**Eight-wheel ground drone chassis**

**Who and why**
- Field teams want to carry sensors over rough ground where a person shouldn't walk. Three chassis go to them this season, and we expect to learn from each.
- Volume: 3 a year.

**What it must do**
- Carry 5 kg on top, its centre up to 100 mm above the deck and 100 mm from the deck's middle.
- Drive at 0.6 m/s or more, climb 25 degrees and turn on the spot.
- Keep all eight wheels on the ground when any one of them stands on a 70 mm block.
- Ground clearance on the level: 50 mm.
- Run 0.6 h at its full rated 320 W from a 25 V pack.
- Stop within 1 m on level ground if the radio link fails or someone hits a latching stop button.

**Limits**
- At most 900 x 620 x 380 mm, to fit a car boot.
- At most 20 kg without payload, so that one person can lift it.
- Dry weather; dust, grit and wet grass at wheel height.

**Must fit**
- Our payload trays: 5 mm holes, 27 and 157 mm apart along the vehicle, 117 and 220 mm apart across it.
- Our chargers: XT60 plug.

**Care in the field**
- Battery changed by hand, without tools.
- Wheel changed with hand tools.

**Cost and making**
- Aim: 4,000 euros each for parts and shop work.
- A small jobbing machine shop makes it, and one fitter assembles it.
- There is no money for moulds or dies.
- The shop's deburring drum takes flat parts up to 300 mm long.

# The design

**What the ground asks**

1. **Loads.** I estimate 18.3 kg, so the loaded weight is (18.3 + 5) x 9.81 = 229 N. With the payload off centre, one side carries up to 125 N and one pair of wheels about 70 N. I double both for slopes and knocks: 250 N and 140 N. A 25 degree slope pulls back with 229 x sin 25 = 97 N.

2. **Wheel size.** Four tyres of 220 mm in a row would take 880 of the 900 mm without any gap. I take bought 180 x 64 mm tyres with foam inside, which can't go flat.

**Keeping eight wheels down**

3. **Rockers and bogies, no springs.** A rigid frame lifts wheels off at the first block. Eight sprung arms need eight springs, set for 18 kg and wrong at 23 kg. Pivots share the load at any weight. Each side gets a rocker, with a two-wheel bogie at each end.

4. **Travel.** The wheels of a bogie stand 192.6 mm apart. A 70 mm block tilts the bogie by 21 degrees, and the rocker by up to 5 the other way: 26 degrees in all. The stops allow at least 30.

5. **Uneven arms.** The rear bogie pivot is 192 mm behind the rocker's axis, the front one 224 mm ahead of it. With 192 mm at both ends, the middle tyres would stand 11 mm apart, and 6 mm with both raised. Steel straps carry the front pivot 32 mm further out and open the gap to 43 mm. They are steel because their M5 threads are cut in only 5 mm.

6. **Levelling the body.** The body must take the mean angle of both rockers. A bevel gear differential would sit in the cross tube, where I want the cables. I use a rocking bar across the front, with a link to each rocker. On the slope, the payload at its limits gives about 10.5 N m of pitch together with the decks and battery. Each link acts 98 mm from the rocker's axis, so it carries 10.5 / 2 / 0.098 = 54 N, or 110 N with knocks. That puts about 12 MPa in a 16 x 36 mm beech bar, which is cheap and easily replaced.

**Four motors for eight wheels**

7. **One gearmotor per bogie.** Eight wheel motors would add four gearmotors of 0.75 kg and two dual drivers, which the price can't bear. One motor at the bogie's apex drives both wheels by chain, and either wheel can use all its torque. Skid turning saves every steering joint.

8. **Torque.** The motor gives 3 N m at its rated 105 rpm and 8 N m peak, through 13 and 17 teeth. If the rear pair alone pushes up the slope, each motor needs 97 / 2 x 0.09 x 13/17 = 3.3 N m, before chain losses. At its rating the pair pushes with 87 N, so the front pair has to add at least 10 N. A spot turn can't ask more than the tyres grip: 70 x 0.09 x 13/17 = 4.8 N m times the grip. Rated torque covers a grip of 0.6, and the peak covers the rest for short turns.

9. **Chains.** All 8 N m on one 6.35 mm chain pulls 8 / 0.0133 = 600 N, against a standard strength of 3.5 kN. The chains run 9.4 mm apart in a closed, greased case. An acetal shoe on a screw takes up each chain's wear.

10. **Motors inboard.** They lie across the vehicle between the rockers, their ends 84 mm apart. The wheels stand outside, and the whole stays 552 mm wide.

**Carrying the wheels**

11. **Axle.** A 10 mm C45 shaft runs in two 6000 bearings. One wheel may carry 140 N, and 0.7 of that sideways at the ground when it skids. The weakest place is the start of the wheel hub's key seat, 19 mm inboard of the tyre's middle: (140 x 19 + 98 x 90) / 80 = 144 MPa, below the yield of C45. But the axle turns under this load, so fatigue at the key seat's notch, with the drive torque, has to be worked out before release. The bearing housing is waisted to 21 mm where it passes the outer plate, so a middle wheel can rise further.

12. **Rocker.** Two 4 mm plates, 42 mm apart, hold both ends of each bogie pin, at the front by way of the straps. Their hub turns on two 6808 bearings, 30 mm apart.

13. **Cross tube.** One aluminium tube carries both rockers, so the lower deck is spared their bending. Its weakest place is the 26 mm cable hole in the middle: 250 N x 138 mm over a section modulus of about 680 mm³ gives 51 MPa, before the hole's notch effect, which is still to be worked out.

**Decks, battery and stopping**

14. **Two decks.** A second bay of the same height for the battery would add 92 mm and make 417 mm, over the limit. Battery and boards therefore share the lower deck. The 68 mm pack lifts 14 mm to clear the rocker plates and slides out to the left, so the decks stand 88 mm apart. Both are 4 mm aluminium; steel would add about 3 kg.

15. **Supply.** A 25 V, 10.5 Ah pack holds 262 Wh. One of 9 Ah would last only 0.54 h, as the open brakes take 24 W and the controller board 7.5 W on top of the full 320 W. Together they draw 14 A, through a 20 A breaker that is also the main switch.

16. **Stopping.** Button, radio link and controller all hold in one relay. When it drops, it cuts the motor supply and connects the motors to a brake resistor. With that alone the chassis would stand on slopes to about 7 degrees and creep on steeper ones (estimate), towards whoever stands below. Each motor therefore has a spring brake of 0.12 N m, which closes when the motor supply falls below 10 V. Through the 47:1 gearbox it holds 5.6 N m, against 3.3 N m if the lower pair alone holds the loaded chassis on 25 degrees; to be tested.

17. **Cables.** One eight-core lead per motor, two of the cores for its brake, goes down through the deck, along the cross tube and out of the hub between the plates. Its plug measures 13.5 mm across the corners and passes the hub's 16 mm hole.

**Making three a year**

- Decks, rocker plates and straps: laser-cut. The top deck and rocker plates are too long for the drum, so their edges are broken on the mill.
- Bogie cases and covers: milled from 6061. The case's bores and pockets are cut in one set-up from the sealing face, which keeps the sprocket's bearing and the axles in line.
- Hubs, tube, posts, pins, axles and sprockets: turned, then drilled or milled.
- Rims: turned from acetal, since there is no mould.
- Plug clips: printed.
- Bought: gearmotors, chains, bearings, tyres, rod ends, electrics except the controller board.

**Building and servicing**

1. Build wheels, bogies and rockers as separate units.
2. Screw the cross tube, its brackets and the bar's hanger under the lower deck. Slide on the rockers and fit their circlips.
3. Fit the bar and links, and draw in the leads.
4. Slide the bogies onto their pins, then close each side with its outer plate.
5. Fit posts, electrics, wheels, top deck and battery.

A wheel comes off with one M6 nut. A bogie comes off after the four wheels and the outer plate on its side.

**Check against the brief**

- Size: met, 788 x 552 x 325 mm of 900 x 620 x 380 mm.
- Mass: 18.3 kg estimated, against 20 kg; to be weighed.
- Tray holes: met, 5 mm, 27 and 157 mm apart along, 117 and 220 mm across.
- Payload: not shown until the axle's fatigue and the notch at the tube's hole are worked out; sideways knocks to be worked out and tested.
- Speed: met, 105 x 13/17 = 80 rpm, or 0.76 m/s against 0.6.
- 25 degrees: four motors at their rating push with 2 x 87 = 174 N, against 97 N; the rear two alone would need 3.3 N m, a tenth over their rating, and chain losses on top, so the front pair must push with them. The tyres need a grip of 0.47; to be tested.
- Spot turn: at a grip of 1 at most 4.8 of the 8 N m peak, which the drivers give for 2 s; longer turns above a grip of 0.6 to be tested, with a lower gearing or stronger motors if they need over 3 N m.
- 70 mm block: met, 26 of 30 degrees.
- Clearance: met, 61 mm under the cases against 50.
- Run time: 0.85 x 262 / (320 + 24 + 7.5) = 0.63 h against 0.6, with the brakes' and the board's current; the usable 85 % is assumed, so to be tested before the pack is settled.
- Stopping: 0.5 s of radio delay costs 0.38 m, and braking an estimated 0.1 m; to be tested.
- Battery plug and change by hand: met, XT60 and two hook-and-loop belts.
- Wheel change with hand tools: met, one nut.
- Dust and wet grass: bearings are sealed and cases gasketed; to be tested. The gearmotors and their plugs lie at wheel height too, and their sealing has yet to be specified.
- Cost: not costed; parts and shop work have to be priced against the 4,000 euros before release. Four motors instead of eight, laser-cut plates, the beech bar and bought tyres serve it; four brakes burden it.

Weak spots that stay open:

- The slanting links add about 3 degrees of body pitch at full travel, and pass the lower deck by about 3 mm, or 1 mm with a stop sleeve squeezed flat (estimates). Tolerances have to be added up, and the deck's sides cut back and its front posts moved inward if they use up that gap.
- The leads have only about 12 mm of slack to spare at full swing; they must be tried at every stop and lengthened if they pull.
- The electrics are open to rain; the brief asks for dry weather only.
- Without power the brakes hold the wheels, so the chassis has to be carried. The field teams must be asked whether they need a brake release.

design.py (build123d, millimetres) builds the pieces and their assembly, and ends with product, the parts list, where each made piece names the folder of its shop programs. Its other words: bodies: what moves as one, the first standing still; joins: how the copies of a body hold; joints: a tree, each at 0 in the pose drawn; stops: copies that meet at the end of a range; loops: pins that close a linkage; couples: gears, screws, belts and cables; rolls: how it runs on the floor; cables: drawn only; order: each copy with the way it comes from, and how far; show: about six seconds of the product at work; along: threaded on before the wire is fixed; carries: the load of its use; yearly: how many are made in a year; spec: the ratings, loads, sizes and flows of such a product; drives: what moves each axis; tools: tool points with their payload. Part 1 of 3:

FILE: design.py
"""Eight-wheel rocker-bogie ground drone chassis. +x is the front, -y the right side."""
import math

from build123d import *


# ---- Axes. A size named ..._W is a distance outward from the centre plane.
TYRE_R, WHEEL_W = 90, 244
ROCKER_Z, PIVOT_DROP = 187, 75
PLATE_ARM, STRAP_REACH = 192, 32
PIVOT_Z = ROCKER_Z - PIVOT_DROP
PIVOT_X = {-1: -PLATE_ARM, 1: PLATE_ARM + STRAP_REACH}
AXLE_X, AXLE_Y, MOTOR_Y = 96.3, TYRE_R - PIVOT_Z, 45  # leaves a new chain 0.2 of slack
ROCKER_UP, ROCKER_DOWN = 20, 25.5  # the links raise one rocker by the first as the other falls by the second
LEG = math.hypot(AXLE_X, MOTOR_Y - AXLE_Y)
LEG_ANGLE = math.degrees(math.atan2(MOTOR_Y - AXLE_Y, AXLE_X))

# ---- Threads and fits
PITCH = {2: 0.4, 2.5: 0.45, 3: 0.5, 4: 0.7, 5: 0.8, 6: 1, 8: 1.25, 12: 1.75, 16: 1}
CORE = {2: 1.6, 2.5: 2.05, 3: 2.5, 4: 3.3, 5: 4.2, 6: 5, 8: 6.8, 12: 10.2}
CLEAR = {2: 2.4, 2.5: 2.9, 3: 3.4, 4: 4.5, 5: 5.5, 6: 6.6, 12: 13.5}
SLIP, TIGHT, K5, LEAD_IN, DRILL_POINT = 0.04, 0.01, 0.004, 0.5, 140  # tight: N7 bearing seats; K5: over size of a k5 journal
SUNK_D = 6.8  # seat of an ISO 10642 M3 head
EDGE_BREAK = 0.3  # on the open edges of the top deck and the rocker plates
DOWEL_SLOT = 0.3  # in a rocker plate, one dowel of each pair stands in a slot that is so much longer than wide, along the line between them

# ---- Body
SHEET = 4
LOW_Z, POST_H, POST_D, POST_X, POST_Y, POST_THREAD = 225, 88, 25, 107, 111, 26
TOP_Z = LOW_Z + POST_H + SHEET
TOP_DECK, LOW_DECK, DECK_CORNER = (308, 288), (242, 248), 10  # the lower deck's sides end at its posts, so that the links pass while the rockers' stops give
RACK_X, RACK_COLUMNS, RACK_ROWS, RACK_D, SPARE_HOLE = -7, (13.5, 78.5), (58.5, 110), 5, (-123, -133)
BRACKET_W, BRACKET_T, BRACKET_HALF, BRACKET_H = 89, 34, 29, LOW_Z - SHEET - ROCKER_Z
BRACKET_SCREW_X, BRACKET_SCREW_W, BLOCK_THREAD, SET_SCREW_W, ACCESS_D = 16, (99, 113), 14, 106, 8
TUBE_SEAT_D, TUBE_WAIST_D, TUBE_BORE, TUBE_END_W, TUBE_FLAT, TUBE_FLAT_L = 42, 38, 35, 176, 0.5, 8
TUBE_SHOULDER = (44.6, 3)  # stands against each bracket
RING_GROOVE_D, RING_GROOVE, SNAP_RING, RING_SPACER = 37.5, 1.85, (4.4, 6, 1.75), (43.5, 3)  # circlip DIN 471 40: back, lugs, thickness
STOP_R, STOP_PIN, STOP_TURN = 40, (10, 50), (ROCKER_UP - ROCKER_DOWN) / 2  # both rockers meet their stops together
SLEEVE, SMALL_SLEEVE = (16, 3.1, 18), (11, 3, 12)  # outside, wall and length of the stops' polyurethane sleeves

# ---- Rocker
INNER_W, PLATE_GAP = 148, 42
HUB_W = INNER_W + SHEET
OUTER_W = HUB_W + PLATE_GAP
HUB_D, HUB_BORE, HUB_PCD, HUB_LIP_D, HUB_THREAD = 84, 58, 74, 49, 15
HUB_CELL_D, HUB_CELL_DEPTH, HUB_CELL_ANGLES = 10, 37, (67.5, 112.5, 202.5, 247.5, 292.5, 337.5)  # blind holes under the inner plate
PLATE_DOWEL, PLATE_DOWEL_IN = (4.3, 6, 8), 4.5  # hollow dowels round two screws of each plate clock it on the hub
ROCKER_BEARING, ROCKER_BEARING_W = (40, 52, 7), (130, 160)  # 6808
CAP_T, CAP_PCD, CAP_CUP_D, CAP_LIP, NOTCH_R, NOTCH_CORNER = 8, 72, 61, 2, 31, 3.5
CAP_ROOM = 0.5  # between the cap's lip and the pressed-in bearing, so that the cap always seats on the inner plate
LEAD_HOLE_D, LEAD_HOLE_W, LEAD_HOLE_ANGLE, LEAD_D = 16, 184, 25, 7  # passes a lead's driver plug
LANE_W, LOOP_AT, BOW_AT = 160, (104, 17), (70, 135)  # the plane of a lead's slack, inboard of the stop post; from the bogie's pivot, its lowest corner on the right and its highest on the left
OILER_D, OILER_W = 2.5, 156
EYE, WINDOW = (62, 9, 22), (75, 9, 35)
TIE_HOLE = (102, WINDOW[1], 4)  # a tie through this and the inner plate's front window holds the right front lead
TOOLING_HOLES = [(97, 30, 4), (24, 42, 3)]
STOP_POST_AT, STOP_POST_HEAD, STOP_POST_THREAD = (125, -6), (14, 2), 10  # ends a middle wheel's rise
OUTER_TIP_R, INNER_TIP_R = 20, 14.5
LEDGE = 23.5  # over the bogie pivots; ends a middle wheel's fall
STRAP_H, STRAP_T, STRAP_HOLES = 16, 5, (-20, 6)
STRAP_DOWEL, STRAP_DOWELS_X = (3, 8), (-13, -1)
PIN_D, PIN_SCREW, PIN_BORE, PIN_THREAD = 10, 5, 5.3, 14  # a pin with a collar, screwed to both cheeks
BUSH_D, BUSH_L, BUSH_FLANGE, BUSH_PLAY, COLLAR = 14, 7, (20, 1.7), 0.2, (18, 4)

# ---- Bogie
CASE_W, CASE_ALL, CASE_R, COVER_T, CASE_EDGE, COVER_EDGE = 158, 30, 29, 9, 5, 4
GASKET_T, GASKET_SET, PAD_D, PIVOT_PAD_D = 1, 0.7, 5.5, 18  # closed-cell foam, squeezed until the cover's pads seat on the case
SPLIT_W, FACE_W = CASE_W + COVER_T + GASKET_SET, CASE_W + CASE_ALL
CASE_T = FACE_W - SPLIT_W
ROOM_R, PIVOT_BOSS_R, COVER_WALL, CASE_WALL, THIN_WALL = 25.5, 11.5, 3, 6, 2.5
FLOOR_W = FACE_W - CASE_WALL
RELIEF_R, RELIEF_SPAN, COVER_RELIEF_SPAN, COVER_SKIN = 20, (36, 70), (42, 110), 2  # pockets along each leg
MOTOR_COLLAR, GREASE_AT = (38.4, 44, 4), (0, 21)
TOP_SCREW, LOW_SCREW, COVER_BORE, COVER_THREAD = (40, 47), (62, -36), (6.2, 4), 10
DOWEL_AT, DOWEL_D, DOWEL_L, STOP_DOWEL_L, DOWEL_DEPTH = (32, 52.5), 5, 18, 32, 10  # the longer one is the stop
HOLLOW = (16, -7, 10)  # blind holes beside the pivot
GEARBOX, MOTOR_CAN, MOTOR_CAP = (38, 36), (48, 32), (50, 48)  # the cap covers a spring brake and the encoder
SPIGOT, MOTOR_PCD, MOTOR_SHAFT, MOTOR_KEY = (22, 2), 31, (8, 25), (2, 5)  # DIN 6885 key 2 x 2
DRIVE_BEARING, DRIVE_BEARING_W, DRIVE_RELIEF = (12, 21, 5), 181, (17, 0.5)  # 6801
CHAIN_PITCH, ROLLER_D, CHAIN_INSIDE, CHAIN_PLATE, CHAIN_WIDE = 6.35, 3.3, 3.2, (5.8, 0.75), 7.9  # ISO 04C
DRIVE_TEETH, AXLE_TEETH, LINKS, TOOTH_T, TOOTH_H, SEAT_R, SPROCKET_HUB_D = 13, 17, 52, 2.8, 1.5, 1.7, 18
PITCH_R = {teeth: CHAIN_PITCH / 2 / math.sin(math.pi / teeth) for teeth in (DRIVE_TEETH, AXLE_TEETH)}
TIP_D = {teeth: round(2 * (r + TOOTH_H), 1) for teeth, r in PITCH_R.items()}
STRAND_LEAN = math.degrees(math.asin((PITCH_R[AXLE_TEETH] - PITCH_R[DRIVE_TEETH]) / LEG))
SHOE, SHOE_NOSE_R, SHOE_ALONG, SHOE_SOCKET, SHOE_PLAY = (14, 17.5, 20), 16, 60, (6.1, 9), 0.5  # bears on a chain's lower strand: wide, high, long
TENSION_W, TENSION_WALL, TENSION_L, ARCH_R = 174, 8, 35, 30  # the screw lifts the shoe by up to 14, which takes up 1 % of wear
SHOE_W = CASE_W + COVER_WALL + SHOE_PLAY
CHAIN_W = {1: 167.3, -1: 176.7}  # one plane for each leg
SPROCKET_W, SPROCKET_L = CHAIN_W[1] - TOOTH_T / 2, CHAIN_W[-1] - CHAIN_W[1] + TOOTH_T
NOSE_L, SHOULDER_D = 5.6, 14.5
AXLE_BEARING, AXLE_BEARING_W = (10, 26, 8), (FLOOR_W, 213)  # 6000
HOUSING_D, HOUSING_FLANGE, HOUSING_PCD, WAIST_D, WAIST_W, HOUSING_BORE = 31, (48, 3.5), 39, 21, (193.5, 203), 16
AXLE_D, AXLE_COLLAR_D, AXLE_ENDS_W, AXLE_STEP_W, E_GROOVE = 10, 13, (162.8, 260), 247, (8, 1.05)
KEY, KEY_SEAT, KEY_WAY, KEYS = 3, 1.8, 6.4, ((172, 10), (235, 20))  # DIN 6885 A 3 x 3: place and length
PLUG_D, PLUG_ENDS, PLUG_RISE, PLUG_SHIFT, PLUG_CLIP_W = 13, (-10, 28), 30, 12, {-1: 141, 1: 130}
CLIP_T, CLIP_WALL, CLIP_SLIT, CLIP_LUG, SADDLE_L, SADDLE_MOUTH = 12, 3, 1.5, (29, 16), 14, 12
TIE, TIE_W = (3.5, 1), {-1: (101, 113), 1: (119,)}

# ---- Wheel, along its axis from the middle of the tyre
BEAD_D, BEAD_Z, BEAD_T, INNER_RING = 82, 26, 4, (87, 2, 45)
RIM_BORE, RIM_WAIST_D, RING_D, RING_T, RIM_PLAY = 69, 72.4, 88, 2.5, 0.2
WEB_Z, WEB_T, BEAD_PCD, BEAD_SCREWS, BEAD_THREAD = 2, 3, 77, 18, 6.5
WHEEL_PCD, WHEEL_SCREWS, WHEEL_PILOT_D, WHEEL_FLANGE, WHEEL_HUB_D = 38, 6, 16, (46, 6), 18
WHEEL_HUB_W, NUT_W = AXLE_BEARING_W[1] + AXLE_BEARING[2], WHEEL_W + WEB_Z + WEB_T
WHEEL_WASHER, LUGS = (6.4, 17, 3), 32
CARCASS = [(46, BEAD_Z), (60, 30.5), (73, 27.5), (80, 20.5), (83.5, 12), (85.5, 0)]
LINING = [(46, BEAD_Z - BEAD_T), (60, 28.5), (72, 25.7), (78.3, 19.4), (81.6, 11.5), (83.5, 0)]
TREAD = [(66, 32.5), (77, 29.3), (84, 22.5), (87.7, 13), (TYRE_R - 0.2, 0)]

# ---- Differential
BAR_X, BAR_Z, BAR_T, BAR_H, BAR_END_H = 131, 160, 16, 36, 20
LINK_W, LINK_AT = 137, (98, 27)
BALL, LINK_SPACER, LINK_FLANGE, LINK_SPIGOT = (12.7, 12), (9, 5), (14, 2), (8, 3.5)
ROD_END = (20, 6, 30, 11)  # M6: head, its width, length, shank
BAR_HALF = LINK_W - BALL[1] / 2 - LINK_SPACER[1]
LINK_L = math.hypot(BAR_X - LINK_AT[0], ROCKER_Z + LINK_AT[1] - BAR_Z)
LINK_STUD_L = 28
BAR_END_L, BAR_END_THREAD, BAR_PIN_D, BAR_PIN_IN = 26, 10, 3, 19  # tapped steel ends, glued and pinned in the wood
HANGER_T, HANGER_HALF, HANGER_SCREW_Y, SHOULDER = 16, 14, 8, (10, 20)  # ISO 7379 10 x 20
HANGER_X = BAR_X - SHOULDER[1] / 2 - HANGER_T

# ---- Electrics on the lower deck
BOARD, BOARD_CORNER, BOARD_AT, BOARD_HOLES, BOARD_RISE = (42, 92, 1.6), 2, (-92, -49), (34, 84), 6
RELAY, RELAY_AT, RELAY_TURN, RELAY_SCREWS = (30, 30, 14), (10, -69), 40, 18
BREAKER, BREAKER_AT, BREAKER_SCREWS = (66, 42, 18), (83, -67), (28, 15)
DRIVER, DRIVER_AT, DRIVER_SCREWS = (48, 56, 20), (42, 4), (41, 49)
DRIVER_ROW, DRIVER_SOCKET, DRIVER_PLUG = (14, 42), (12, 14.5, 12), (9, 10, 18)  # the row of sockets, the floor of one, a lead's plug
RESISTOR, RESISTOR_AT, RESISTOR_SCREWS = (14, 27, 14), (-99, 68), (19.8, 18.3)
BATTERY, BATTERY_Y, BELT_X, BELT = (130, 56, 68), 66, 42, (20, 1.5)
SLOT, BATTERY_STOP_D, DECK_WINDOW = (26, 4), 14, (110, 36, 8)
BATTERY_PLUG, BATTERY_PLUG_AT, CONTACT, CONTACT_PITCH = (16, 16, 8), (71, 52, 55), (3.5, 4), 7.2  # XT60
FUSE, FUSE_AT, FUSE_SCREWS = (24, 12, 14), (92, -30), 34
RECEIVER, RECEIVER_AT = (22, 36, 10), (98, 45)
GROMMET_D, GROMMET_AT = 26, (0, 0)
BUTTON_AT, BUTTON_RISE, BUTTON_HOLE = (-148, 18), 45, 16.2  # 16 mm panel hole; the whole head stands out behind the top deck
ANGLE_T, ANGLE_R, ANGLE, ANGLE_SCREWS = 4, 4, (60, 36, 63), (36, 11)  # foot, width, height


# ---- Outlines. Each is a ring of circles (x, y, r), anticlockwise; r < 0 is hollow.
def polar(r, angle, centre=(0, 0)):
    return (centre[0] + r * math.cos(math.radians(angle)), centre[1] + r * math.sin(math.radians(angle)))


def around(pcd, count, start=0, centre=(0, 0)):
    return [polar(pcd / 2, start + 360 * k / count, centre) for k in range(count)]


def both(x, *rest):
    return [(x, *rest), (-x, *rest)]


def four(x, y, centre=(0, 0)):
    return [(centre[0] + i * x, centre[1] + j * y) for i, j in ((1, -1), (1, 1), (-1, 1), (-1, -1))]


def symmetric(half):
    return half + [(-x, y, r) for x, y, r in reversed(half) if x]


def oblong(length, width, r, centre=(0, 0)):
    return [(x, y, r) for x, y in four(length / 2 - r, width / 2 - r, centre)]


def wrap(circles):
    """For each circle: where a taut line round them all meets it, where it leaves, and the circle."""
    lines = []
    for (x0, y0, r0), (x1, y1, r1) in zip(circles, circles[1:] + circles[:1]):
        out = math.degrees(math.atan2(y1 - y0, x1 - x0) - math.acos((r0 - r1) / math.hypot(x1 - x0, y1 - y0)))
        lines.append((polar(r0, out, (x0, y0)), polar(r1, out, (x1, y1))))
    return [(lines[k - 1][1], lines[k][0], circle) for k, circle in enumerate(circles)]


def outline(circles, plane=Plane.XY):
    arcs = wrap(circles)
    with BuildSketch(plane) as sketch:
        with BuildLine():
            for k, (meets, leaves, (x, y, r)) in enumerate(arcs):
                Line(arcs[k - 1][1], meets)
                if r:
                    TangentArc(meets, leaves, tangent=Vector(meets) - Vector(arcs[k - 1][1]))
        make_face()
    return sketch.sketch


def broken(points):
    """A turned profile (r, z) in which a third number chamfers that corner."""
    out = []
    for k, (r, z, *size) in enumerate(points):
        for r1, z1, *_ in (points[k - 1], points[(k + 1) % len(points)]) if size else ():
            f = size[0] / math.hypot(r1 - r, z1 - z)
            out.append((r + (r1 - r) * f, z + (z1 - z) * f))
        out += [] if size else [(r, z)]
    return out


def section(points):
    with BuildSketch(Plane.XZ) as sketch:
        with BuildLine():
            Polyline(*broken(points), close=True)
        make_face()
    return sketch.sketch


def tube(bore, outside, length, edge=0.3, z=0):
    return [(bore / 2, z, edge), (outside / 2, z, edge), (outside / 2, z + length, edge), (bore / 2, z + length, edge)]


def point_of(d):
    return d / 2 / math.tan(math.radians(DRILL_POINT / 2))


def core_depth(d, thread):
    return thread + 3 * PITCH[d]


def drilled(d, depth):
    """The room of a blind hole below z = 0."""
    with BuildPart() as hole:
        revolve(section([(0, 0), (d / 2, 0), (d / 2, -depth), (0, -depth - point_of(d))]), Axis.Z)
    return hole.part


def tapped(d, thread):
    """The room of a blind tapped hole below z = 0."""
    r, depth = CORE[d] / 2, core_depth(d, thread)
    with BuildPart() as hole:
        revolve(section([(0, 0), (d / 2, 0), (d / 2, -thread), (r, -thread), (r, -depth), (0, -depth - point_of(2 * r))]), Axis.Z)
    return hole.part


def facing(origin, way):
    return Plane(origin, z_dir=way).location


def at_shoe(across, out):
    """A point beside the chain of the leg at +x: along its lower strand from the shoe's nose, and outward from it."""
    on_strand = polar(SHOE_ALONG + across, -STRAND_ANGLE, (0, MOTOR_Y))
    return polar(PITCH_R[DRIVE_TEETH] + CHAIN_PLATE[0] / 2 + out, 270 - STRAND_ANGLE, on_strand)


def reliefs(span):
    return [[(*polar(t, way, (0, MOTOR_Y)), RELIEF_R) for t in span] for way in (-LEG_ANGLE, 180 + LEG_ANGLE)]


OUTER_PLATE = symmetric([(0, 0, 46), (78, -64, -50), (127, -50, -22), (178, -80, 14), (PLATE_ARM, -PIVOT_DROP, OUTER_TIP_R),
                         (150, -58, 52), (162, 7, 4), (104, 35, 4), (0, -102, 150)])
LEDGE_Y = LEDGE - PIVOT_DROP
INNER_CROWN = [(133, LEDGE_Y + 8, -8), (126, -12, 6), *symmetric([(103, 35, 4), (0, -102, 150)]), (-122.5, -5, 6), (-122, LEDGE_Y + 14, -14)]
INNER_PLATE = [(0, -200, -150), (PLATE_ARM, -PIVOT_DROP, INNER_TIP_R), (174, LEDGE_Y - 6, 6), *INNER_CROWN,
               (-142, LEDGE_Y - 6, 6), (-160, INNER_TIP_R - PIVOT_DROP + 10, -10), (-PLATE_ARM, -PIVOT_DROP, INNER_TIP_R)]
STRAP = oblong(STRAP_REACH - STRAP_HOLES[0] + STRAP_H + 2, STRAP_H, 4, ((STRAP_REACH + STRAP_HOLES[0]) / 2, 0))
STRAND_ANGLE, NUT_SEAT = LEG_ANGLE + STRAND_LEAN, SHOE[1] + SHOE_PLAY + TENSION_WALL
ARCH_Y = at_shoe(0, NUT_SEAT + ARCH_R)[1] + at_shoe(0, NUT_SEAT + ARCH_R)[0] * math.tan(math.radians(STRAND_ANGLE))
CASE = symmetric([(0, ARCH_Y, -ARCH_R), (*at_shoe(6.5, NUT_SEAT - 8), 8), (AXLE_X, AXLE_Y, CASE_R), (0, MOTOR_Y, CASE_R)])
ROOM = symmetric([(0, 0, -PIVOT_BOSS_R), (AXLE_X, AXLE_Y, ROOM_R), *[(*polar(15.6, 90 - LEG_ANGLE, at), -20) for at in (TOP_SCREW, DOWEL_AT)], (0, MOTOR_Y, ROOM_R)])
SHOE_BAY = [(*at_shoe(x, -y), r) for x, y, r in oblong(SHOE[0] + 3 * SHOE_PLAY, SHOE[1] + SHOE_PLAY, 4.5, (0, -(SHOE[1] + SHOE_PLAY) / 2))]
SHOE_BAYS = [SHOE_BAY, [(-x, y, r) for x, y, r in reversed(SHOE_BAY)]]
SHOE_OUTLINE = symmetric([(SHOE[0] / 2 - 3.5, 3.5 - SHOE[1], 3.5), (SHOE[0] / 2 - 2, -2.8, 2), (0, -SHOE_NOSE_R, SHOE_NOSE_R)])
RELIEFS, COVER_RELIEFS = reliefs(RELIEF_SPAN), reliefs(COVER_RELIEF_SPAN)
BRACKET = symmetric([(0, -STOP_R, 12), (4, -4, 22), (BRACKET_HALF - 1, BRACKET_H - 1, 1)])
HANGER = symmetric([(0, 0, HANGER_HALF), (HANGER_HALF - 1, LOW_Z - SHEET - BAR_Z - 1, 1)])
BAR = symmetric([(0, 300 - BAR_H / 2, 300), (BAR_HALF - 2, 2 - BAR_END_H / 2, 2), (BAR_HALF - 2, BAR_END_H / 2 - 2, 2), (0, BAR_H / 2 - 300, 300)])
NOTCH_HALF = (ROCKER_UP + ROCKER_DOWN) / 2 + math.degrees(math.asin(SLEEVE[0] / 2 / STOP_R))

# ---- Hole patterns: (x, y) or (x, y, diameter)
AXLES = both(AXLE_X, AXLE_Y)
COVER_SCREWS = both(*TOP_SCREW) + both(*LOW_SCREW)
HOUSING_SCREWS = [at for axle in AXLES for at in around(HOUSING_PCD, 4, 45, axle)]
MOTOR_SCREWS = around(MOTOR_PCD, 4, 45, (0, MOTOR_Y))
STRAP_SCREWS = [(PLATE_ARM + x, -PIVOT_DROP) for x in STRAP_HOLES]
STRAP_DOWELS = [(PLATE_ARM + x, -PIVOT_DROP) for x in STRAP_DOWELS_X]
HUB_SCREWS, CAP_SCREWS = around(HUB_PCD, 4), around(CAP_PCD, 4, 45)
OUTER_DOWELS, INNER_DOWELS = HUB_SCREWS[::2], CAP_SCREWS[:2]
HUB_CELLS = [polar((HUB_D + HUB_BORE) / 4, angle) for angle in HUB_CELL_ANGLES]
PADS = [(*at, PAD_D) for at in COVER_SCREWS] + [(0, 0, PIVOT_PAD_D)]
STOP_AT = polar(STOP_R, 270 + STOP_TURN)
REAR_PIVOT = (-PLATE_ARM, -PIVOT_DROP)
POSTS = four(POST_X, POST_Y)
BRACKET_SCREWS = [(x, s * w) for s in (-1, 1) for w in BRACKET_SCREW_W for x in (-BRACKET_SCREW_X, BRACKET_SCREW_X)]
HANGER_SCREWS = [(HANGER_X + HANGER_T / 2, s * HANGER_SCREW_Y) for s in (-1, 1)]
BOARD_SCREWS = four(BOARD_HOLES[0] / 2, BOARD_HOLES[1] / 2, BOARD_AT)
DRIVER_HOLES = [at for e in (-1, 1) for at in four(DRIVER_SCREWS[0] / 2, DRIVER_SCREWS[1] / 2, (e * DRIVER_AT[0], DRIVER_AT[1]))]
BREAKER_HOLES = [(BREAKER_AT[0] + x, BREAKER_AT[1] + y) for x, y in both(*BREAKER_SCREWS)]
RELAY_HOLES = around(RELAY_SCREWS, 2, RELAY_TURN, RELAY_AT)
ANGLE_HOLES = [(BUTTON_AT[0] + ANGLE_SCREWS[0], BUTTON_AT[1] + s * ANGLE_SCREWS[1]) for s in (-1, 1)]
BELT_SLOTS = four(BELT_X, BATTERY[1] / 2 + SLOT[1] / 2, (0, BATTERY_Y))
BATTERY_STOPS, FUSE_HOLES = both((BATTERY[0] + BATTERY_STOP_D + 1) / 2, BATTERY_Y), around(FUSE_SCREWS, 2, 0, FUSE_AT)
RESISTOR_HOLES = four(RESISTOR_SCREWS[0] / 2, RESISTOR_SCREWS[1] / 2, RESISTOR_AT)[::2]
LOW_WINDOW = oblong(*DECK_WINDOW, (0, BATTERY_Y))
LOW_TAPPED = BOARD_SCREWS + DRIVER_HOLES + BREAKER_HOLES + ANGLE_HOLES + BATTERY_STOPS + FUSE_HOLES + RESISTOR_HOLES
LOW_HOLES = ([(*at, CLEAR[12]) for at in POSTS] + [(*at, CLEAR[4]) for at in BRACKET_SCREWS + HANGER_SCREWS] + [(*at, CLEAR[3]) for at in RELAY_HOLES]
             + [(0, s * SET_SCREW_W, ACCESS_D) for s in (-1, 1)] + [(*GROMMET_AT, GROMMET_D)])
TOP_HOLES = [(*at, CLEAR[12]) for at in POSTS]
RACK_HOLES = [(*SPARE_HOLE, RACK_D)] + [(*at, RACK_D) for x in RACK_COLUMNS for y in RACK_ROWS for at in four(x, y, (RACK_X, 0))]
OUTER_WINDOWS, INNER_WINDOWS = [(0, 0, HUB_BORE), *both(*EYE)], [(0, 0, HUB_BORE + 0.2), *both(*WINDOW)]
OUTER_HOLES = (both(*STOP_POST_AT, CLEAR[4]) + [hole for one in TOOLING_HOLES for hole in both(*one)]
               + [(*at, CLEAR[4]) for at in HUB_SCREWS if at not in OUTER_DOWELS] + [(*at, CLEAR[5]) for at in STRAP_SCREWS])
INNER_HOLES = ([(-TOOLING_HOLES[0][0], *TOOLING_HOLES[0][1:]), TIE_HOLE]
               + [(*at, CLEAR[4]) for at in CAP_SCREWS if at not in INNER_DOWELS] + [(*at, CLEAR[5]) for at in STRAP_SCREWS])
TIE_WEB = TIE_HOLE[0] - TIE[1] - WINDOW[0] - WINDOW[2] / 2
TIE_AT = (WINDOW[0] + (WINDOW[2] + TIE_WEB) / 2, WINDOW[1])
STRAP_SLOT, STRAP_SEAT = [(*at, STRAP_DOWEL[0] + SLIP / 2) for at in STRAP_DOWELS]
OUTER_SEAT, OUTER_SLOT, INNER_SEAT, INNER_SLOT = [(*at, PLATE_DOWEL[1] + SLIP / 2) for at in OUTER_DOWELS + INNER_DOWELS]
OUTER_REAMED, OUTER_SLOTS = [OUTER_SEAT, STRAP_SEAT], [OUTER_SLOT, STRAP_SLOT]
INNER_REAMED, INNER_SLOTS = [INNER_SEAT, STRAP_SEAT, (*LINK_AT, LINK_SPIGOT[0])], [INNER_SLOT, STRAP_SLOT]
HUB_HOLES = [(LEAD_HOLE_ANGLE, LEAD_HOLE_W, LEAD_HOLE_D), (180 - LEAD_HOLE_ANGLE, LEAD_HOLE_W, LEAD_HOLE_D), (90, OILER_W, OILER_D)]  # angle, place, diameter
GASKET_HOLES = [(x, y, d + 0.3) for x, y, d in PADS] + both(*DOWEL_AT, DOWEL_D + 0.2) + both(*HOLLOW)


# ---- Turned profiles (r, z), from the inboard end round the outside and back through the bore
def cross_tube_profile():
    seat, journal, groove, shoulder = (TUBE_SEAT_D - SLIP) / 2, ROCKER_BEARING[0] / 2, RING_GROOVE_D / 2, TUBE_SHOULDER[0] / 2
    first, ring, back = ROCKER_BEARING_W[0], ROCKER_BEARING_W[1] + ROCKER_BEARING[2] + RING_SPACER[1], BRACKET_W - TUBE_SHOULDER[1]
    half = [(TUBE_WAIST_D / 2, back - 8), (shoulder, back), (shoulder, BRACKET_W), (seat, BRACKET_W), (seat, first), (journal, first), (journal, ring), (groove, ring),
            (groove, ring + RING_GROOVE), (journal, ring + RING_GROOVE), (journal, TUBE_END_W, LEAD_IN), (TUBE_BORE / 2, TUBE_END_W, LEAD_IN)]
    return [(r, -z, *edge) for r, z, *edge in reversed(half)] + half


def hub_profile():
    nose, shoulder = ROCKER_BEARING_W[0] - HUB_W, ROCKER_BEARING_W[1] + ROCKER_BEARING[2] - HUB_W
    seat, spigot = (ROCKER_BEARING[1] - TIGHT) / 2, (HUB_BORE - SLIP) / 2
    return [(seat, nose + 0.2, LEAD_IN), (spigot, nose + 0.2, LEAD_IN), (spigot, 0), (HUB_D / 2, 0, LEAD_IN), (HUB_D / 2, PLATE_GAP, LEAD_IN), (HUB_BORE / 2, PLATE_GAP, 0.3),
            (HUB_BORE / 2, shoulder + 2), (HUB_LIP_D / 2, shoulder + 2, 0.3), (HUB_LIP_D / 2, shoulder), (seat, shoulder)]


def cap_profile():
    lip, cup = ROCKER_BEARING_W[0] - CAP_ROOM - (INNER_W - CAP_T), CAP_CUP_D / 2
    return [(HUB_LIP_D / 2, lip - CAP_LIP, 0.3), (cup, lip - CAP_LIP, LEAD_IN), (cup, 0), (HUB_D / 2, 0, 1), (HUB_D / 2, CAP_T, LEAD_IN),
            (HUB_BORE / 2, CAP_T, LEAD_IN), (HUB_BORE / 2, lip), (HUB_LIP_D / 2, lip)]


def pin_profile(cheek):
    """cheek: how much further apart than the plates each cheek of its fork stands."""
    length, collar, r, journal, core = PLATE_GAP + 2 * cheek, COLLAR[1] + cheek, PIN_SCREW / 2, (PIN_D - SLIP) / 2, CORE[PIN_SCREW] / 2
    return [(r, 0, 0.3), (COLLAR[0] / 2, 0, 0.3), (COLLAR[0] / 2, collar, 0.3), (journal, collar), (journal, length, LEAD_IN), (r, length, 0.3),
            (r, length - PIN_THREAD), (core, length - PIN_THREAD), (core, PIN_THREAD), (r, PIN_THREAD)]


def ball_seat(spigot, length):
    """The outside of what a rod end's ball is screwed to: a neck, a flange and a spigot."""
    (neck, high), (flange, thick) = LINK_SPACER, LINK_FLANGE
    return [(neck / 2, 0), (neck / 2, high - thick), (flange / 2, high - thick), (flange / 2, high), (spigot / 2, high), (spigot / 2, high + length, 0.3)]


def bush_profile(outside, bore):
    flange, thick = BUSH_FLANGE
    return [(bore / 2, -BUSH_L, 0.3), (outside / 2, -BUSH_L, LEAD_IN), (outside / 2, 0), (flange / 2, 0), (flange / 2, thick), (bore / 2, thick, 0.3)]


def stop_post_profile():
    r, (head, thick), neck = STOP_PIN[0] / 2, STOP_POST_HEAD, SLEEVE[2]
    return [(0, -neck - thick), (head / 2, -neck - thick, 0.3), (head / 2, -neck), (r, -neck), (r, 0, 0.3), (0, 0)]


def housing_profile():
    seat, body, waist, flange, bore = (AXLE_BEARING[1] - TIGHT) / 2, HOUSING_D / 2, WAIST_D / 2, HOUSING_FLANGE[0] / 2, HOUSING_BORE / 2
    top, far, wide = CASE_WALL + HOUSING_FLANGE[1], AXLE_BEARING_W[1] - FLOOR_W, AXLE_BEARING[2]
    return [(seat, 0, LEAD_IN), (body - SLIP / 2, 0, LEAD_IN), (body - SLIP / 2, CASE_WALL), (flange, CASE_WALL, 0.3), (flange, top, 0.3), (waist + 4, top),
            (waist, WAIST_W[0] - FLOOR_W), (waist, WAIST_W[1] - FLOOR_W), (body, far - 1), (body, far + wide, LEAD_IN), (seat, far + wide, LEAD_IN),
            (seat, far - 0.2), (seat - 2, far - 0.2), (bore, far - 2), (bore, wide + 1), (seat - 2, wide), (seat, wide)]


def axle_profile():
    """The inboard bearing sits on k5; the outboard one is a push fit, which the wheel nut clamps."""
    seat, collar, groove, start, end = (AXLE_D + K5) / 2, AXLE_COLLAR_D / 2, E_GROOVE[0] / 2, AXLE_ENDS_W[0] - FLOOR_W, AXLE_ENDS_W[1] - FLOOR_W
    inner, step, loose = SPROCKET_W - FLOOR_W, AXLE_STEP_W - FLOOR_W, (AXLE_D - SLIP) / 2
    clip, wide = inner - 0.1, AXLE_BEARING[2]
    return [(0, start), (loose, start, LEAD_IN), (loose, clip - E_GROOVE[1]), (groove, clip - E_GROOVE[1]), (groove, clip), (loose, clip), (loose, inner + SPROCKET_L),
            (collar, inner + SPROCKET_L, 0.3), (collar, 0, 0.3), (seat, 0), (seat, wide), (AXLE_D / 2, wide + 1), (AXLE_D / 2, WHEEL_HUB_W - FLOOR_W - 0.5),
            (loose, WHEEL_HUB_W - FLOOR_W), (loose, step, LEAD_IN), (2.3, step), (2.3, step + 2), (3, step + 2), (3, end, 0.7), (0, end)]


def axle_sprocket_profile():
    tip, hub = TIP_D[AXLE_TEETH] / 2, SPROCKET_HUB_D / 2
    return [(AXLE_D / 2, 0, LEAD_IN), (tip, 0), (tip, TOOTH_T), (hub, TOOTH_T), (hub, SPROCKET_L, LEAD_IN), (AXLE_D / 2, SPROCKET_L, LEAD_IN)]


def drive_sprocket_profile():
    """Its journal is m5. It floats on the motor's keyed shaft by more than the case's two halves can stand apart."""
    bore, journal, tip, hub, seat = (MOTOR_SHAFT[0] + SLIP) / 2, (DRIVE_BEARING[0] + TIGHT) / 2, TIP_D[DRIVE_TEETH] / 2, SPROCKET_HUB_D / 2, DRIVE_BEARING_W - SPROCKET_W
    end = seat + DRIVE_BEARING[2]
    return [(bore, -NOSE_L, LEAD_IN), (SHOULDER_D / 2, -NOSE_L, 0.3), (SHOULDER_D / 2, 0), (tip, 0), (tip, TOOTH_T), (hub, TOOTH_T), (hub, SPROCKET_L - TOOTH_T), (tip, SPROCKET_L - TOOTH_T),
            (tip, SPROCKET_L), (SHOULDER_D / 2, SPROCKET_L), (SHOULDER_D / 2, seat), (journal, seat), (journal, end, 0.3), (bore, end)]


def wheel_hub_profile():
    face, body, flange, pilot = WHEEL_W + WEB_Z - WHEEL_HUB_W, WHEEL_HUB_D / 2, WHEEL_FLANGE[0] / 2, (WHEEL_PILOT_D - SLIP) / 2
    return [(AXLE_D / 2, 0, 0.3), (body, 0, 1.5), (body, face - WHEEL_FLANGE[1]), (flange, face - WHEEL_FLANGE[1], LEAD_IN), (flange, face, LEAD_IN),
            (pilot, face), (pilot, face + WEB_T, LEAD_IN), (AXLE_D / 2, face + WEB_T)]


def rim_profile():
    land, waist, bore, back = (BEAD_D - RIM_PLAY) / 2, RIM_WAIST_D / 2, RIM_BORE / 2, -BEAD_Z - RING_T
    return [(land - 2, back, LEAD_IN), (RING_D / 2, back, LEAD_IN), (RING_D / 2, -BEAD_Z), (land, -BEAD_Z), (land, -21), (waist, -15), (waist, 9), (land, 17),
            (land, BEAD_Z, LEAD_IN), (bore, BEAD_Z), (bore, WEB_Z + WEB_T, 1.5), (WHEEL_PILOT_D / 2, WEB_Z + WEB_T), (WHEEL_PILOT_D / 2, WEB_Z, 0.3), (bore, WEB_Z), (bore, -15.5), (land - 2, -21.5)]


POST_PROFILE = [(6, 0, LEAD_IN), (POST_D / 2, 0, LEAD_IN), (POST_D / 2, POST_H, LEAD_IN), (6, POST_H, LEAD_IN), (6, POST_H - POST_THREAD),
                (CORE[12] / 2, POST_H - POST_THREAD), (CORE[12] / 2, POST_THREAD), (6, POST_THREAD)]
BUSH_PROFILE = bush_profile(BUSH_D + 2 * SLIP, PIN_D + BUSH_PLAY)
CROSSBAR_BUSH_PROFILE = bush_profile(BUSH_D - 0.1, SHOULDER[0] + SLIP)
COLLAR_PROFILE = tube(PIN_D + BUSH_PLAY, *COLLAR)
RING_PROFILE = tube(RIM_BORE, RING_D, RING_T, LEAD_IN)
AXLE_SPACER_PROFILE = tube(AXLE_D + 0.2, AXLE_COLLAR_D + 1, AXLE_BEARING_W[1] - AXLE_BEARING_W[0] - AXLE_BEARING[2])
BEARING_SPACER_PROFILE = tube(48, ROCKER_BEARING[1] - 0.2, ROCKER_BEARING_W[1] - ROCKER_BEARING_W[0] - ROCKER_BEARING[2])
RING_SPACER_PROFILE = tube(ROCKER_BEARING[0] + 0.1, *RING_SPACER)
LINK_SPACER_PROFILE = [(3.05, 0), *ball_seat(LINK_SPIGOT[0] + 3 * TIGHT, LINK_SPIGOT[1]), (3.05, LINK_SPACER[1] + LINK_SPIGOT[1])]
BAR_END_PROFILE = [(0, 0), *ball_seat(LINK_SPACER[0] - 0.1, BAR_END_L), (0, LINK_SPACER[1] + BAR_END_L)]
ROW_TURN = {1: 180 - LEG_ANGLE, -1: LEG_ANGLE}  # where each row of the drive sprocket has a roller seat


def gap_points(teeth):
    """One gap between two teeth, about +x: the start, middle and end of a flank, the roller seat and the other flank."""
    half, flank = 180 / teeth, CHAIN_PITCH - SEAT_R
    seat, neighbour = polar(PITCH_R[teeth], 0), polar(PITCH_R[teeth], 2 * half)
    side = [polar(flank, half - 58, neighbour), polar(flank, half - 74, neighbour), polar(flank, half - 90, neighbour)]
    return [(x, -y) for x, y in side] + [polar(SEAT_R, 180, seat)] + side[::-1]


def tooth_gaps(teeth, turn, z):
    points = gap_points(teeth)
    with BuildSketch() as gap:
        with BuildLine():
            for k in (0, 2, 4):
                ThreePointArc(*points[k:k + 3])
            Line(points[-1], points[0])
        make_face()
    with BuildSketch(Plane.XY.offset(z)) as gaps:
        with PolarLocations(0, teeth, turn):
            add(gap.sketch)
    return gaps.sketch


def keyway(width, reach):
    with BuildSketch() as sketch:
        Rectangle(reach, width, align=(Align.MIN, Align.CENTER))
    return sketch.sketch


def circles(holes, z=0):
    with BuildSketch(Plane.XY.offset(z)) as sketch:
        for x, y, d in holes:
            with Locations((x, y)):
                Circle(d / 2)
    return sketch.sketch


def dowel_slots(slots):
    with BuildSketch() as sketch:
        for x, y, width in slots:
            with Locations((x, y)):
                SlotCenterToCenter(DOWEL_SLOT, width)
    return sketch.sketch


UP = (Align.CENTER, Align.CENTER, Align.MIN)
DOWN = (Align.CENTER, Align.CENTER, Align.MAX)


# ---- Body
def make_top_deck():
    with BuildPart() as deck:
        extrude(outline(oblong(*TOP_DECK, DECK_CORNER)), SHEET)
        extrude(circles(RACK_HOLES), SHEET, mode=Mode.SUBTRACT)
        chamfer(deck.faces().filter_by(Plane.XY).edges(), EDGE_BREAK)
        extrude(circles(TOP_HOLES), SHEET, mode=Mode.SUBTRACT)
    return deck.part


def make_lower_deck():
    with BuildPart() as deck:
        extrude(outline(oblong(*LOW_DECK, DECK_CORNER)), SHEET)
        extrude(circles(LOW_HOLES + [(*at, 3) for at in LOW_TAPPED]), SHEET, mode=Mode.SUBTRACT)
        extrude(outline(LOW_WINDOW), SHEET, mode=Mode.SUBTRACT)
        with BuildSketch():  # slots for the battery belts
            with Locations(*BELT_SLOTS):
                SlotOverall(*SLOT)
        extrude(amount=SHEET, mode=Mode.SUBTRACT)
    return deck.part


def make_post():
    with BuildPart() as post:
        revolve(section(POST_PROFILE), Axis.Z)
    return post.part


def make_axle_bracket():
    with BuildPart() as bracket:
        extrude(outline(BRACKET), BRACKET_T)
        Hole(TUBE_SEAT_D / 2)
        with Locations(STOP_AT):
            Hole((STOP_PIN[0] - 2 * TIGHT) / 2)
        chamfer([edge for face in bracket.faces().filter_by(Plane.XY) for hole in face.inner_wires() for edge in hole.edges()], LEAD_IN)
        with Locations(*[facing((x, BRACKET_H, w - BRACKET_W), (0, 1, 0)) for x, w in BRACKET_SCREWS if w > 0]):
            add(tapped(4, BLOCK_THREAD), mode=Mode.SUBTRACT)
        with Locations(facing((0, BRACKET_H, SET_SCREW_W - BRACKET_W), (0, 1, 0))):
            Cylinder(3, BRACKET_H, align=DOWN, mode=Mode.SUBTRACT)
    return bracket.part


def make_cross_tube():
    """Carries both rockers, so that the deck takes no bending from the wheels; the leads run inside it."""
    with BuildPart() as shaft:
        revolve(section(cross_tube_profile()), Axis.Z)
        with Locations(*[(0, TUBE_SEAT_D / 2 - TUBE_FLAT, s * SET_SCREW_W) for s in (-1, 1)]):
            Box(TUBE_SEAT_D, 2, TUBE_FLAT_L, align=(Align.CENTER, Align.MIN, Align.CENTER), mode=Mode.SUBTRACT)
        with Locations(facing((0, 0, 0), (0, 1, 0))):
            Cylinder(GROMMET_D / 2, TUBE_SEAT_D, align=UP, mode=Mode.SUBTRACT)
    return shaft.part


def make_stop_sleeve(size=SLEEVE):
    d, wall, length = size
    with BuildPart() as sleeve:
        Cylinder(d / 2, length, align=UP)
        Hole(d / 2 - wall)
    return sleeve.part


def make_dowel_sleeve():
    return make_stop_sleeve(SMALL_SLEEVE)


def make_button_bracket():
    foot, wide, high = ANGLE
    with BuildPart() as bracket:
        with BuildSketch(Plane.XZ) as side:
            Polygon((0, 0), (foot, 0), (foot, ANGLE_T), (ANGLE_T, ANGLE_T), (ANGLE_T, high), (0, high), align=None)
            fillet(side.vertices().sort_by_distance((ANGLE_T, ANGLE_T, 0))[0], ANGLE_R)
            fillet(side.vertices().sort_by_distance((0, 0, 0))[0], ANGLE_R + ANGLE_T)
        extrude(amount=wide / 2, both=True)
        fillet(bracket.edges().filter_by(Axis.X).group_by(Axis.Z)[-1] + bracket.edges().filter_by(Axis.Z).group_by(Axis.X)[-1], 4)
        with Locations(*[(ANGLE_SCREWS[0], s * ANGLE_SCREWS[1]) for s in (-1, 1)]):
            Hole(CLEAR[3] / 2)
        with Locations(facing((0, 0, BUTTON_RISE), (1, 0, 0))):
            Hole(BUTTON_HOLE / 2)
    return bracket.part


def make_controller_board():
    with BuildPart() as board:
        extrude(outline(oblong(*BOARD[:2], BOARD_CORNER)), BOARD[2])
        with GridLocations(*BOARD_HOLES, 2, 2):
            Hole(1.6)
    return board.part


# ---- Rocker
def make_outer_plate():
    with BuildPart() as plate:
        extrude(outline(OUTER_PLATE), SHEET)
        extrude(circles(OUTER_WINDOWS), SHEET, mode=Mode.SUBTRACT)
        chamfer(plate.faces().filter_by(Plane.XY).edges(), EDGE_BREAK)
        extrude(circles(OUTER_HOLES + OUTER_REAMED + [(*REAR_PIVOT, PIN_BORE)]), SHEET, mode=Mode.SUBTRACT)
        extrude(dowel_slots(OUTER_SLOTS), SHEET, mode=Mode.SUBTRACT)
    return plate.part


def make_inner_plate():
    with BuildPart() as plate:
        extrude(outline(INNER_PLATE), SHEET)
        extrude(circles(INNER_WINDOWS), SHEET, mode=Mode.SUBTRACT)
        chamfer(plate.faces().filter_by(Plane.XY).edges(), EDGE_BREAK)
        extrude(circles(INNER_HOLES + INNER_REAMED + [(*REAR_PIVOT, PIN_BORE)]), SHEET, mode=Mode.SUBTRACT)
        extrude(dowel_slots(INNER_SLOTS), SHEET, mode=Mode.SUBTRACT)
    return plate.part


def make_pivot_strap():
    with BuildPart() as strap:
        extrude(outline(STRAP), STRAP_T)
        extrude(circles([(x, 0, 5) for x in STRAP_HOLES] + [(STRAP_REACH, 0, PIN_BORE)]), STRAP_T, mode=Mode.SUBTRACT)
        extrude(circles([(x, 0, STRAP_DOWEL[0] - 2 * TIGHT) for x in STRAP_DOWELS_X]), STRAP_T, mode=Mode.SUBTRACT)
    return strap.part


def make_rocker_hub():
    with BuildPart() as hub:
        revolve(section(hub_profile()), Axis.Z)
        with Locations(*[(*at, PLATE_GAP) for at in HUB_SCREWS], *[facing((*at, 0), (0, 0, -1)) for at in CAP_SCREWS]):
            add(tapped(4, HUB_THREAD), mode=Mode.SUBTRACT)
        with Locations(*[(*at, PLATE_GAP) for at in OUTER_DOWELS], *[facing((*at, 0), (0, 0, -1)) for at in INNER_DOWELS]):
            Cylinder(PLATE_DOWEL[1] / 2 - TIGHT, PLATE_DOWEL_IN + 0.5, align=DOWN, mode=Mode.SUBTRACT)
        with Locations(*[facing((*at, 0), (0, 0, -1)) for at in HUB_CELLS]):
            add(drilled(HUB_CELL_D, HUB_CELL_DEPTH), mode=Mode.SUBTRACT)
        for angle, w, d in HUB_HOLES:
            with Locations(facing((0, 0, w - HUB_W), (*polar(1, angle), 0))):
                Cylinder(d / 2, HUB_D, align=UP, mode=Mode.SUBTRACT)
    return hub.part


def make_hub_cap():
    with BuildPart() as cap:
        revolve(section(cap_profile()), Axis.Z)
        with BuildSketch() as notch:  # the stop pin's way
            Polygon((0, 0), polar(HUB_D, 270 - NOTCH_HALF), polar(HUB_D, 270 + NOTCH_HALF), align=None)
            Circle(NOTCH_R, mode=Mode.SUBTRACT)
            fillet(notch.vertices().group_by(Axis.Y)[-1], NOTCH_CORNER)
        extrude(amount=CAP_T, mode=Mode.SUBTRACT)
        with PolarLocations(CAP_PCD / 2, 4, 45):
            Hole(CLEAR[4] / 2)
    return cap.part


def make_bearing_spacer():
    with BuildPart() as spacer:
        revolve(section(BEARING_SPACER_PROFILE), Axis.Z)
    return spacer.part


def make_ring_spacer():
    """Brings the circlip out past the hub's lip, where pliers reach its lugs."""
    with BuildPart() as spacer:
        revolve(section(RING_SPACER_PROFILE), Axis.Z)
    return spacer.part


def make_stop_post():
    with BuildPart() as post:
        revolve(section(stop_post_profile()), Axis.Z)
        add(tapped(4, STOP_POST_THREAD), mode=Mode.SUBTRACT)
    return post.part


def make_bogie_pin(cheek=0):
    with BuildPart() as pin:
        revolve(section(pin_profile(cheek)), Axis.Z)
    return pin.part


def make_long_bogie_pin():
    return make_bogie_pin(SHEET)


def make_pivot_bush():
    with BuildPart() as bush:
        revolve(section(BUSH_PROFILE), Axis.Z)
    return bush.part


def make_thrust_collar():
    with BuildPart() as collar:
        revolve(section(COLLAR_PROFILE), Axis.Z)
    return collar.part


# ---- Bogie
def tension_axis(leg, out, z):
    """On the axis of a leg's tension screw, so far outward from the chain; z points outward along it and y along the axles."""
    (x, y), (dx, dy) = at_shoe(0, out), polar(1, 270 - STRAND_ANGLE)
    return Plane((leg * x, y, z), x_dir=(-dy, leg * dx, 0), z_dir=(leg * dx, dy, 0)).location

def make_bogie_case():
    floor, seat = CASE_T - CASE_WALL, DRIVE_BEARING_W + DRIVE_BEARING[2] - SPLIT_W
    with BuildPart() as case:
        extrude(outline(CASE), CASE_T)
        fillet(case.edges().group_by(Axis.Z)[-1], CASE_EDGE)
        for pocket in [ROOM] + SHOE_BAYS:
            extrude(outline(pocket), floor, mode=Mode.SUBTRACT)
        for relief in RELIEFS:
            extrude(outline(relief), CASE_T - THIN_WALL, mode=Mode.SUBTRACT)
        extrude(circles(both(*HOLLOW)), CASE_T - THIN_WALL, mode=Mode.SUBTRACT)
        extrude(circles([(0, MOTOR_Y, DRIVE_BEARING[1] + TIGHT)]), seat, mode=Mode.SUBTRACT)  # H7: the bearing slides out with its sprocket
        chamfer([e for e in case.edges().filter_by(GeomType.CIRCLE).filter_by_position(Axis.Z, floor - 0.1, floor + 0.1) if round(2 * e.radius) == DRIVE_BEARING[1]], 0.3)
        extrude(circles([(0, MOTOR_Y, DRIVE_RELIEF[0])]), seat + DRIVE_RELIEF[1], mode=Mode.SUBTRACT)
        extrude(circles([(0, 0, BUSH_D), (*GREASE_AT, 4)] + [(*at, HOUSING_D) for at in AXLES] + [(*at, 3) for at in HOUSING_SCREWS]), CASE_T, mode=Mode.SUBTRACT)
        chamfer([e for e in case.faces().sort_by(Axis.Z)[-1].edges().filter_by(GeomType.CIRCLE) if round(2 * e.radius) in (BUSH_D, HOUSING_D)], 0.3)
        with Locations(*[facing((*at, 0), (0, 0, -1)) for at in COVER_SCREWS]):
            add(tapped(3, COVER_THREAD), mode=Mode.SUBTRACT)
        with Locations(*[facing((*at, 0), (0, 0, -1)) for at in both(*DOWEL_AT)]):
            add(drilled(DOWEL_D + SLIP / 2, DOWEL_DEPTH), mode=Mode.SUBTRACT)
        with Locations(*[tension_axis(leg, NUT_SEAT - TENSION_WALL / 2, TENSION_W - SPLIT_W) for leg in (1, -1)]):
            Cylinder(6 / 2, TENSION_WALL + 2, mode=Mode.SUBTRACT)
    return case.part


def make_bogie_cover():
    bore, collar, high = MOTOR_COLLAR
    with BuildPart() as cover:
        extrude(outline(CASE), COVER_T)
        fillet(cover.edges().group_by(Axis.Z)[0], COVER_EDGE)
        for pocket in [ROOM] + SHOE_BAYS:
            extrude(outline(pocket, Plane.XY.offset(COVER_WALL)), COVER_T, mode=Mode.SUBTRACT)
        for relief in COVER_RELIEFS:
            extrude(outline(relief, Plane.XY.offset(COVER_SKIN)), COVER_T, mode=Mode.SUBTRACT)
        extrude(circles(both(*HOLLOW), COVER_WALL), COVER_T, mode=Mode.SUBTRACT)
        extrude(circles(PADS, COVER_T), GASKET_SET)
        extrude(circles([(0, 0, BUSH_D), (0, MOTOR_Y, SPIGOT[0])] + both(*DOWEL_AT, DOWEL_D - 2 * TIGHT)), COVER_T + GASKET_SET, mode=Mode.SUBTRACT)
        chamfer([e for e in cover.faces().sort_by(Axis.Z)[0].edges().filter_by(GeomType.CIRCLE) if round(2 * e.radius) in (BUSH_D, SPIGOT[0])], 0.3)
        with Locations(*[(*at, COVER_WALL) for at in MOTOR_SCREWS]):
            CounterSinkHole(CLEAR[3] / 2, SUNK_D / 2, counter_sink_angle=90)
        with Locations(*[facing((*at, 0), (0, 0, -1)) for at in COVER_SCREWS]):
            CounterBoreHole(CLEAR[3] / 2, COVER_BORE[0] / 2, COVER_BORE[1])
        with BuildSketch():  # the collar round the gearbox's foot
            with Locations((0, MOTOR_Y)):
                Circle(collar / 2)
                Circle(bore / 2, mode=Mode.SUBTRACT)
        extrude(amount=-high)
        chamfer(cover.edges().group_by(Axis.Z)[0].sort_by(SortBy.RADIUS)[0], LEAD_IN)
    return cover.part


def make_chain_shoe():
    """Sits on the end of its screw; the chain lies on its nose and keeps it there."""
    with BuildPart() as shoe:
        extrude(outline(SHOE_OUTLINE), SHOE[2])
        with Locations(facing((0, -SHOE[1], TENSION_W - SHOE_W), (0, -1, 0))):
            Cylinder(SHOE_SOCKET[0] / 2, SHOE_SOCKET[1], align=DOWN, mode=Mode.SUBTRACT)
    return shoe.part


def make_gasket():
    with BuildPart() as gasket:
        extrude(outline(CASE), GASKET_T)
        for window in [ROOM] + SHOE_BAYS:
            extrude(outline(window), GASKET_T, mode=Mode.SUBTRACT)
        extrude(circles(GASKET_HOLES), GASKET_T, mode=Mode.SUBTRACT)
    return gasket.part


def make_axle_housing():
    with BuildPart() as housing:
        revolve(section(housing_profile()), Axis.Z)
        with Locations(*[(*at, CASE_WALL + HOUSING_FLANGE[1]) for at in around(HOUSING_PCD, 4, 45)]):
            CounterSinkHole(CLEAR[3] / 2, SUNK_D / 2, HOUSING_FLANGE[1], 90)
    return housing.part


def make_axle():
    with BuildPart() as axle:
        revolve(section(axle_profile()), Axis.Z)
        with BuildSketch(Plane.YZ.offset(AXLE_D / 2 - KEY_SEAT)):
            for w, length in KEYS:
                with Locations((0, w - FLOOR_W)):
                    SlotOverall(length, KEY, rotation=90)
        extrude(amount=KEY, mode=Mode.SUBTRACT)
    return axle.part


def make_axle_spacer():
    with BuildPart() as spacer:
        revolve(section(AXLE_SPACER_PROFILE), Axis.Z)
    return spacer.part


def make_axle_sprocket():
    with BuildPart() as sprocket:
        revolve(section(axle_sprocket_profile()), Axis.Z)
        extrude(tooth_gaps(AXLE_TEETH, 0, 0), TOOTH_T, mode=Mode.SUBTRACT)
        extrude(keyway(KEY, KEY_WAY), SPROCKET_L, mode=Mode.SUBTRACT)
    return sprocket.part


def make_drive_sprocket():
    with BuildPart() as sprocket:
        revolve(section(drive_sprocket_profile()), Axis.Z)
        for leg in (1, -1):
            extrude(tooth_gaps(DRIVE_TEETH, ROW_TURN[leg], CHAIN_W[leg] - CHAIN_W[1]), TOOTH_T, mode=Mode.SUBTRACT)
        extrude(keyway(*MOTOR_KEY), CASE_ALL, both=True, mode=Mode.SUBTRACT)
    return sprocket.part


def make_plug_clip():
    """A clamp ring on the gearbox, with a saddle that the lead's plug snaps into."""
    r, (reach, high) = GEARBOX[0] / 2, CLIP_LUG
    with BuildPart() as clip:
        with BuildSketch():
            Circle(r + CLIP_WALL)
            Rectangle(reach, high, align=(Align.MIN, Align.CENTER))
            with Locations((PLUG_SHIFT, 0)):
                Rectangle(SADDLE_L, PLUG_RISE, align=(Align.CENTER, Align.MIN))
        extrude(amount=CLIP_T / 2, both=True)
        with Locations(facing((PLUG_SHIFT, PLUG_RISE, 0), (1, 0, 0))):
            Cylinder(PLUG_D / 2 + 2, SADDLE_L)
            Hole(PLUG_D / 2 + 0.05)
        with Locations((PLUG_SHIFT, PLUG_RISE, 0)):
            Box(SADDLE_L, PLUG_D, SADDLE_MOUTH, align=(Align.CENTER, Align.MIN, Align.CENTER), mode=Mode.SUBTRACT)
        Hole(r)
        Box(reach, CLIP_SLIT, CLIP_T, align=(Align.MIN, Align.CENTER, Align.CENTER), mode=Mode.SUBTRACT)
        with Locations(facing((reach - 3.5, 0, 0), (0, 1, 0))):
            Cylinder(1.15, high / 2, align=UP, mode=Mode.SUBTRACT)
            Cylinder(1.6, high / 2, align=DOWN, mode=Mode.SUBTRACT)
    return clip.part


# ---- Wheel
def make_wheel_hub():
    profile = wheel_hub_profile()
    with BuildPart() as hub:
        revolve(section(profile), Axis.Z)
        extrude(keyway(KEY, KEY_WAY), profile[-1][1], mode=Mode.SUBTRACT)
        with PolarLocations(WHEEL_PCD / 2, WHEEL_SCREWS):
            Hole(2.5 / 2)
    return hub.part


def make_rim():
    with BuildPart() as rim:
        revolve(section(rim_profile()), Axis.Z)
        with PolarLocations(WHEEL_PCD / 2, WHEEL_SCREWS):
            Hole(CLEAR[2.5] / 2)
        with Locations(*[(*at, BEAD_Z) for at in around(BEAD_PCD, BEAD_SCREWS)]):
            add(tapped(2, BEAD_THREAD), mode=Mode.SUBTRACT)
    return rim.part


def make_bead_ring():
    with BuildPart() as ring:
        revolve(section(RING_PROFILE), Axis.Z)
        with PolarLocations(BEAD_PCD / 2, BEAD_SCREWS):
            Hole(CLEAR[2] / 2)
    return ring.part


def make_inner_ring():
    """Stands between the tyre's beads, so that the bead ring squeezes both."""
    with BuildPart() as ring:
        Cylinder(INNER_RING[0] / 2, INNER_RING[2])
        Hole(INNER_RING[0] / 2 - INNER_RING[1])
    return ring.part


# ---- Differential
def make_crossbar():
    with BuildPart() as bar:
        extrude(outline(BAR), BAR_T)
        extrude(circles([(0, 0, BUSH_D), *both(BAR_HALF - BAR_PIN_IN, 0, BAR_PIN_D)]), BAR_T, mode=Mode.SUBTRACT)
        with Locations(*[facing((s * BAR_HALF, 0, BAR_T / 2), (s, 0, 0)) for s in (-1, 1)]):
            add(drilled(LINK_SPACER[0], BAR_END_L + 1), mode=Mode.SUBTRACT)
    return bar.part


def make_bar_end():
    with BuildPart() as end:
        revolve(section(BAR_END_PROFILE), Axis.Z)
        with Locations(facing((0, 0, 0), (0, 0, -1))):
            add(tapped(6, BAR_END_THREAD), mode=Mode.SUBTRACT)
        with Locations(facing((0, 0, LINK_SPACER[1] + BAR_PIN_IN), (1, 0, 0))):
            Hole(BAR_PIN_D / 2)
    return end.part


def make_link_spacer():
    with BuildPart() as spacer:
        revolve(section(LINK_SPACER_PROFILE), Axis.Z)
    return spacer.part


def make_crossbar_bush():
    with BuildPart() as bush:
        revolve(section(CROSSBAR_BUSH_PROFILE), Axis.Z)
    return bush.part


def make_crossbar_hanger():
    with BuildPart() as hanger:
        extrude(outline(HANGER), HANGER_T)
        Hole(8 / 2)
        with Locations(*[facing((s * HANGER_SCREW_Y, LOW_Z - SHEET - BAR_Z, HANGER_T / 2), (0, 1, 0)) for s in (-1, 1)]):
            add(tapped(4, BLOCK_THREAD), mode=Mode.SUBTRACT)
    return hanger.part


# ---- Bought parts
def make_screw(d, length, head, key):
    """head: its profile (r, z) from the shank to the axis; key: across the flats of its socket."""
    with BuildPart() as screw:
        revolve(section([(0, -length), (d / 2, -length, 0.12 * d), *head]), Axis.Z)
        with BuildSketch(Plane.XY.offset(head[-1][1])):
            RegularPolygon(key / 2, 6, major_radius=False)
        extrude(amount=-0.55 * key, mode=Mode.SUBTRACT)
    return screw.part


def make_cap_screw(d, length):
    head, key = {2: (3.8, 1.5), 2.5: (4.5, 2), 3: (5.5, 2.5), 4: (7, 3)}[d]
    return make_screw(d, length, [(d / 2, 0), (head / 2, 0), (head / 2, d, 0.1 * d), (0, d)], key)


def make_button_screw(d, length):
    r, h = 0.95 * d if d < 6 else 5.25, 0.55 * d
    return make_screw(d, length, [(d / 2, 0), (r, 0), (r, 0.15 * h), (0.9 * r, 0.4 * h), (0.68 * r, 0.78 * h), (0.42 * r, h), (0, h)], {3: 2, 4: 2.5, 5: 3, 6: 4}[d])


def make_sunk_screw(length):
    return make_screw(3, length, [(1.5, -1.86), (3.36, 0), (0, 0)], 2)
